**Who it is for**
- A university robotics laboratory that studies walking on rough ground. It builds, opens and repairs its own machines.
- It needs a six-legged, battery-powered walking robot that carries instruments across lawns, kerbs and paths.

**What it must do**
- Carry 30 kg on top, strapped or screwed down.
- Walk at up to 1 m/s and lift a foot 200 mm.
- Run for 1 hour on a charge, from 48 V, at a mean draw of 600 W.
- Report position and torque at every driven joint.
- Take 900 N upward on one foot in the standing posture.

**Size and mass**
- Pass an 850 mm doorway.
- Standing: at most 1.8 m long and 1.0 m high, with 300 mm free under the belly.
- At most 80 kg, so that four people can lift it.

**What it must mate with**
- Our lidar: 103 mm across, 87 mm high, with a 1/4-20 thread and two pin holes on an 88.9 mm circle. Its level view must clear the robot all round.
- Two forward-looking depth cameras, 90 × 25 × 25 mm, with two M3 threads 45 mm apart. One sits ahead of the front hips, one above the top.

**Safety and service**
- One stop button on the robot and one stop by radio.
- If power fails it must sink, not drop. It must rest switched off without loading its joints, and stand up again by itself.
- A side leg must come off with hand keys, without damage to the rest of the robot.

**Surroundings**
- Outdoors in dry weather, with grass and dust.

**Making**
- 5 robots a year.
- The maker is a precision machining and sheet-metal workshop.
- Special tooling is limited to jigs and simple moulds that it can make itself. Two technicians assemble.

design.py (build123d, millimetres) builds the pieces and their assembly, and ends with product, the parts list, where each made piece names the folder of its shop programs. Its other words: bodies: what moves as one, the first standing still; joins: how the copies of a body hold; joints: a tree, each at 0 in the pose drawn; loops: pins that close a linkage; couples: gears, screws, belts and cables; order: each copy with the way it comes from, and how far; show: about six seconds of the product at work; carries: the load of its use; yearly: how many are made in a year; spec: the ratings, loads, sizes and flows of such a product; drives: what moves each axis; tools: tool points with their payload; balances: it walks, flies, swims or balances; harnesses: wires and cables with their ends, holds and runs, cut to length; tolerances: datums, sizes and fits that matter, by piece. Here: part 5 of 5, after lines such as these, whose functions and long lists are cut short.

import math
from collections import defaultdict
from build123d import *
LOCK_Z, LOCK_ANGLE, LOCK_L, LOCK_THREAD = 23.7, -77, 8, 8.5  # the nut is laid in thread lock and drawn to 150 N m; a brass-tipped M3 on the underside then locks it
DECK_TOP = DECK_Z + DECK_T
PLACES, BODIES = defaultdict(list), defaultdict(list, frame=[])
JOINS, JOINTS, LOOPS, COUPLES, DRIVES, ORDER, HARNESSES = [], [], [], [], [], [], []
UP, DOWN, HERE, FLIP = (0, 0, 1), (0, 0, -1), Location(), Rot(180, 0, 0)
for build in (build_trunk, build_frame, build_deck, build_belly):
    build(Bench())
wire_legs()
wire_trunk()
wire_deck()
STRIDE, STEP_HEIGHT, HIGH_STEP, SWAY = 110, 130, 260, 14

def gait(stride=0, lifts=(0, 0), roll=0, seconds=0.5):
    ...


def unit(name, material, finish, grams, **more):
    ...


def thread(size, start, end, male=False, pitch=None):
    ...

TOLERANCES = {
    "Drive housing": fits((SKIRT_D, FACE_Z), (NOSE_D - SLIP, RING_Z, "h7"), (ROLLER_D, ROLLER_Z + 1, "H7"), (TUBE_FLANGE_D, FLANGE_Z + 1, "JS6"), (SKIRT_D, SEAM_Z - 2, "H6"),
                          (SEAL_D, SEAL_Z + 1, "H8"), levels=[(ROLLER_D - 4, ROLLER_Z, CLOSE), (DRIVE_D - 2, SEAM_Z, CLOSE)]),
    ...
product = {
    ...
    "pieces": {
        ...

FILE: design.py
        "Window trim": unit("rubber edge trim for 1.5 mm sheet, 225 long", "rubber EPDM", "black rubber", 2, flexible=True),
        "Slot trim": unit("rubber edge trim for 1.5 mm sheet, 170 long", "rubber EPDM", "black rubber", 1.6, flexible=True),
        "Clinch nut": {"bought": "CLINCH M3"},
        "Payload clinch nut": {"bought": "CLINCH M5"},
        "Cap screw M2x5, thread lock": {"bought": "ISO4762 M2x5", "finish": "blackened steel"},
        "Cap screw M3x8, thread lock": {"bought": "ISO4762 M3x8", "finish": "blackened steel"},
        "Cap screw M3x12, nylon patch": {"bought": "ISO4762 M3x12", "finish": "blackened steel"},
        "Cap screw M4x10, thread lock": {"bought": "ISO4762 M4x10", "finish": "blackened steel"},
        "Cap screw M4x12, thread lock": {"bought": "ISO4762 M4x12", "finish": "blackened steel"},
        "Cap screw M4x16, thread lock": {"bought": "ISO4762 M4x16", "finish": "blackened steel"},
        "Cap screw M4x20, thread lock": {"bought": "ISO4762 M4x20", "finish": "blackened steel"},
        "Cap screw M4x30, thread lock": {"bought": "ISO4762 M4x30", "finish": "blackened steel"},
        "Cap screw M5x12, thread lock": {"bought": "ISO4762 M5x12", "finish": "blackened steel"},
        "Cap screw M5x25, thread lock": {"bought": "ISO4762 M5x25", "finish": "blackened steel"},
        "Cap screw M6x16, thread lock": {"bought": "ISO4762 M6x16", "finish": "blackened steel"},
        "Cap screw M6x20, thread lock": {"bought": "ISO4762 M6x20", "finish": "blackened steel"},
        "Button screw M2.5x16, thread lock": {"bought": "ISO7380 M2.5x16", "finish": "blackened steel"},
        "Button screw M3x6, nylon patch": {"bought": "ISO7380 M3x6", "finish": "blackened steel"},
        "Button screw M3x8, nylon patch": {"bought": "ISO7380 M3x8", "finish": "blackened steel"},
        "Button screw M4x10, thread lock": {"bought": "ISO7380 M4x10", "finish": "blackened steel"},
        "Button screw M5x6, thread lock": {"bought": "ISO7380 M5x6", "finish": "blackened steel"},
        "Button screw M5x10, thread lock": {"bought": "ISO7380 M5x10", "finish": "blackened steel"},
        "Button screw M8x12, thread lock": {"bought": "ISO7380 M8x12", "finish": "blackened steel"},
        "Sunk screw M3x6, thread lock": {"bought": "ISO10642 M3x6", "finish": "blackened steel"},
        "Sunk screw M4x12, thread lock": {"bought": "ISO10642 M4x12", "finish": "blackened steel"},
        "Set screw M3x8, thread lock": unit("brass-tipped socket set screw M3 x 8", "stainless steel 304", "stainless steel", 0.3, threads=[thread(3, (0, 0, 0), (0, 0, -LOCK_L), True)]),
        "Set screw M4x6, thread lock": {"bought": "ISO4026 M4x6", "finish": "blackened steel"},
    },
    "bodies": dict(BODIES),
    "joins": JOINS,
    "joints": JOINTS,
    "loops": LOOPS,
    "couples": COUPLES,
    "drives": DRIVES,
    "harnesses": HARNESSES,
    "order": ORDER,
    "tolerances": TOLERANCES,
    "balances": True,
    "carries": [{"on": ["Deck-1"], "newtons": 300}],
    "tools": [{"on": "Deck-1", "at": [0, 0, round(DECK_TOP, 1)], "payload_kg": 30}],  # the load lies round the mast
    "show": [gait(0, (STEP_HEIGHT, 0)), gait(STRIDE), gait(0, (0, STEP_HEIGHT)), gait(-STRIDE), gait(0, (HIGH_STEP, 0), seconds=0.8), gait(seconds=0.8),
             gait(roll=SWAY, seconds=0.6), gait(roll=-SWAY, seconds=1), gait(seconds=0.6)],
    "spec": {"grams": 60000, "volts": 48, "watts": 600, "run_hours": 1, "use": "outdoor",
             "loads": [{"on": "Foot ball-2", "newtons": 900, "way": list(UP)}]},
}
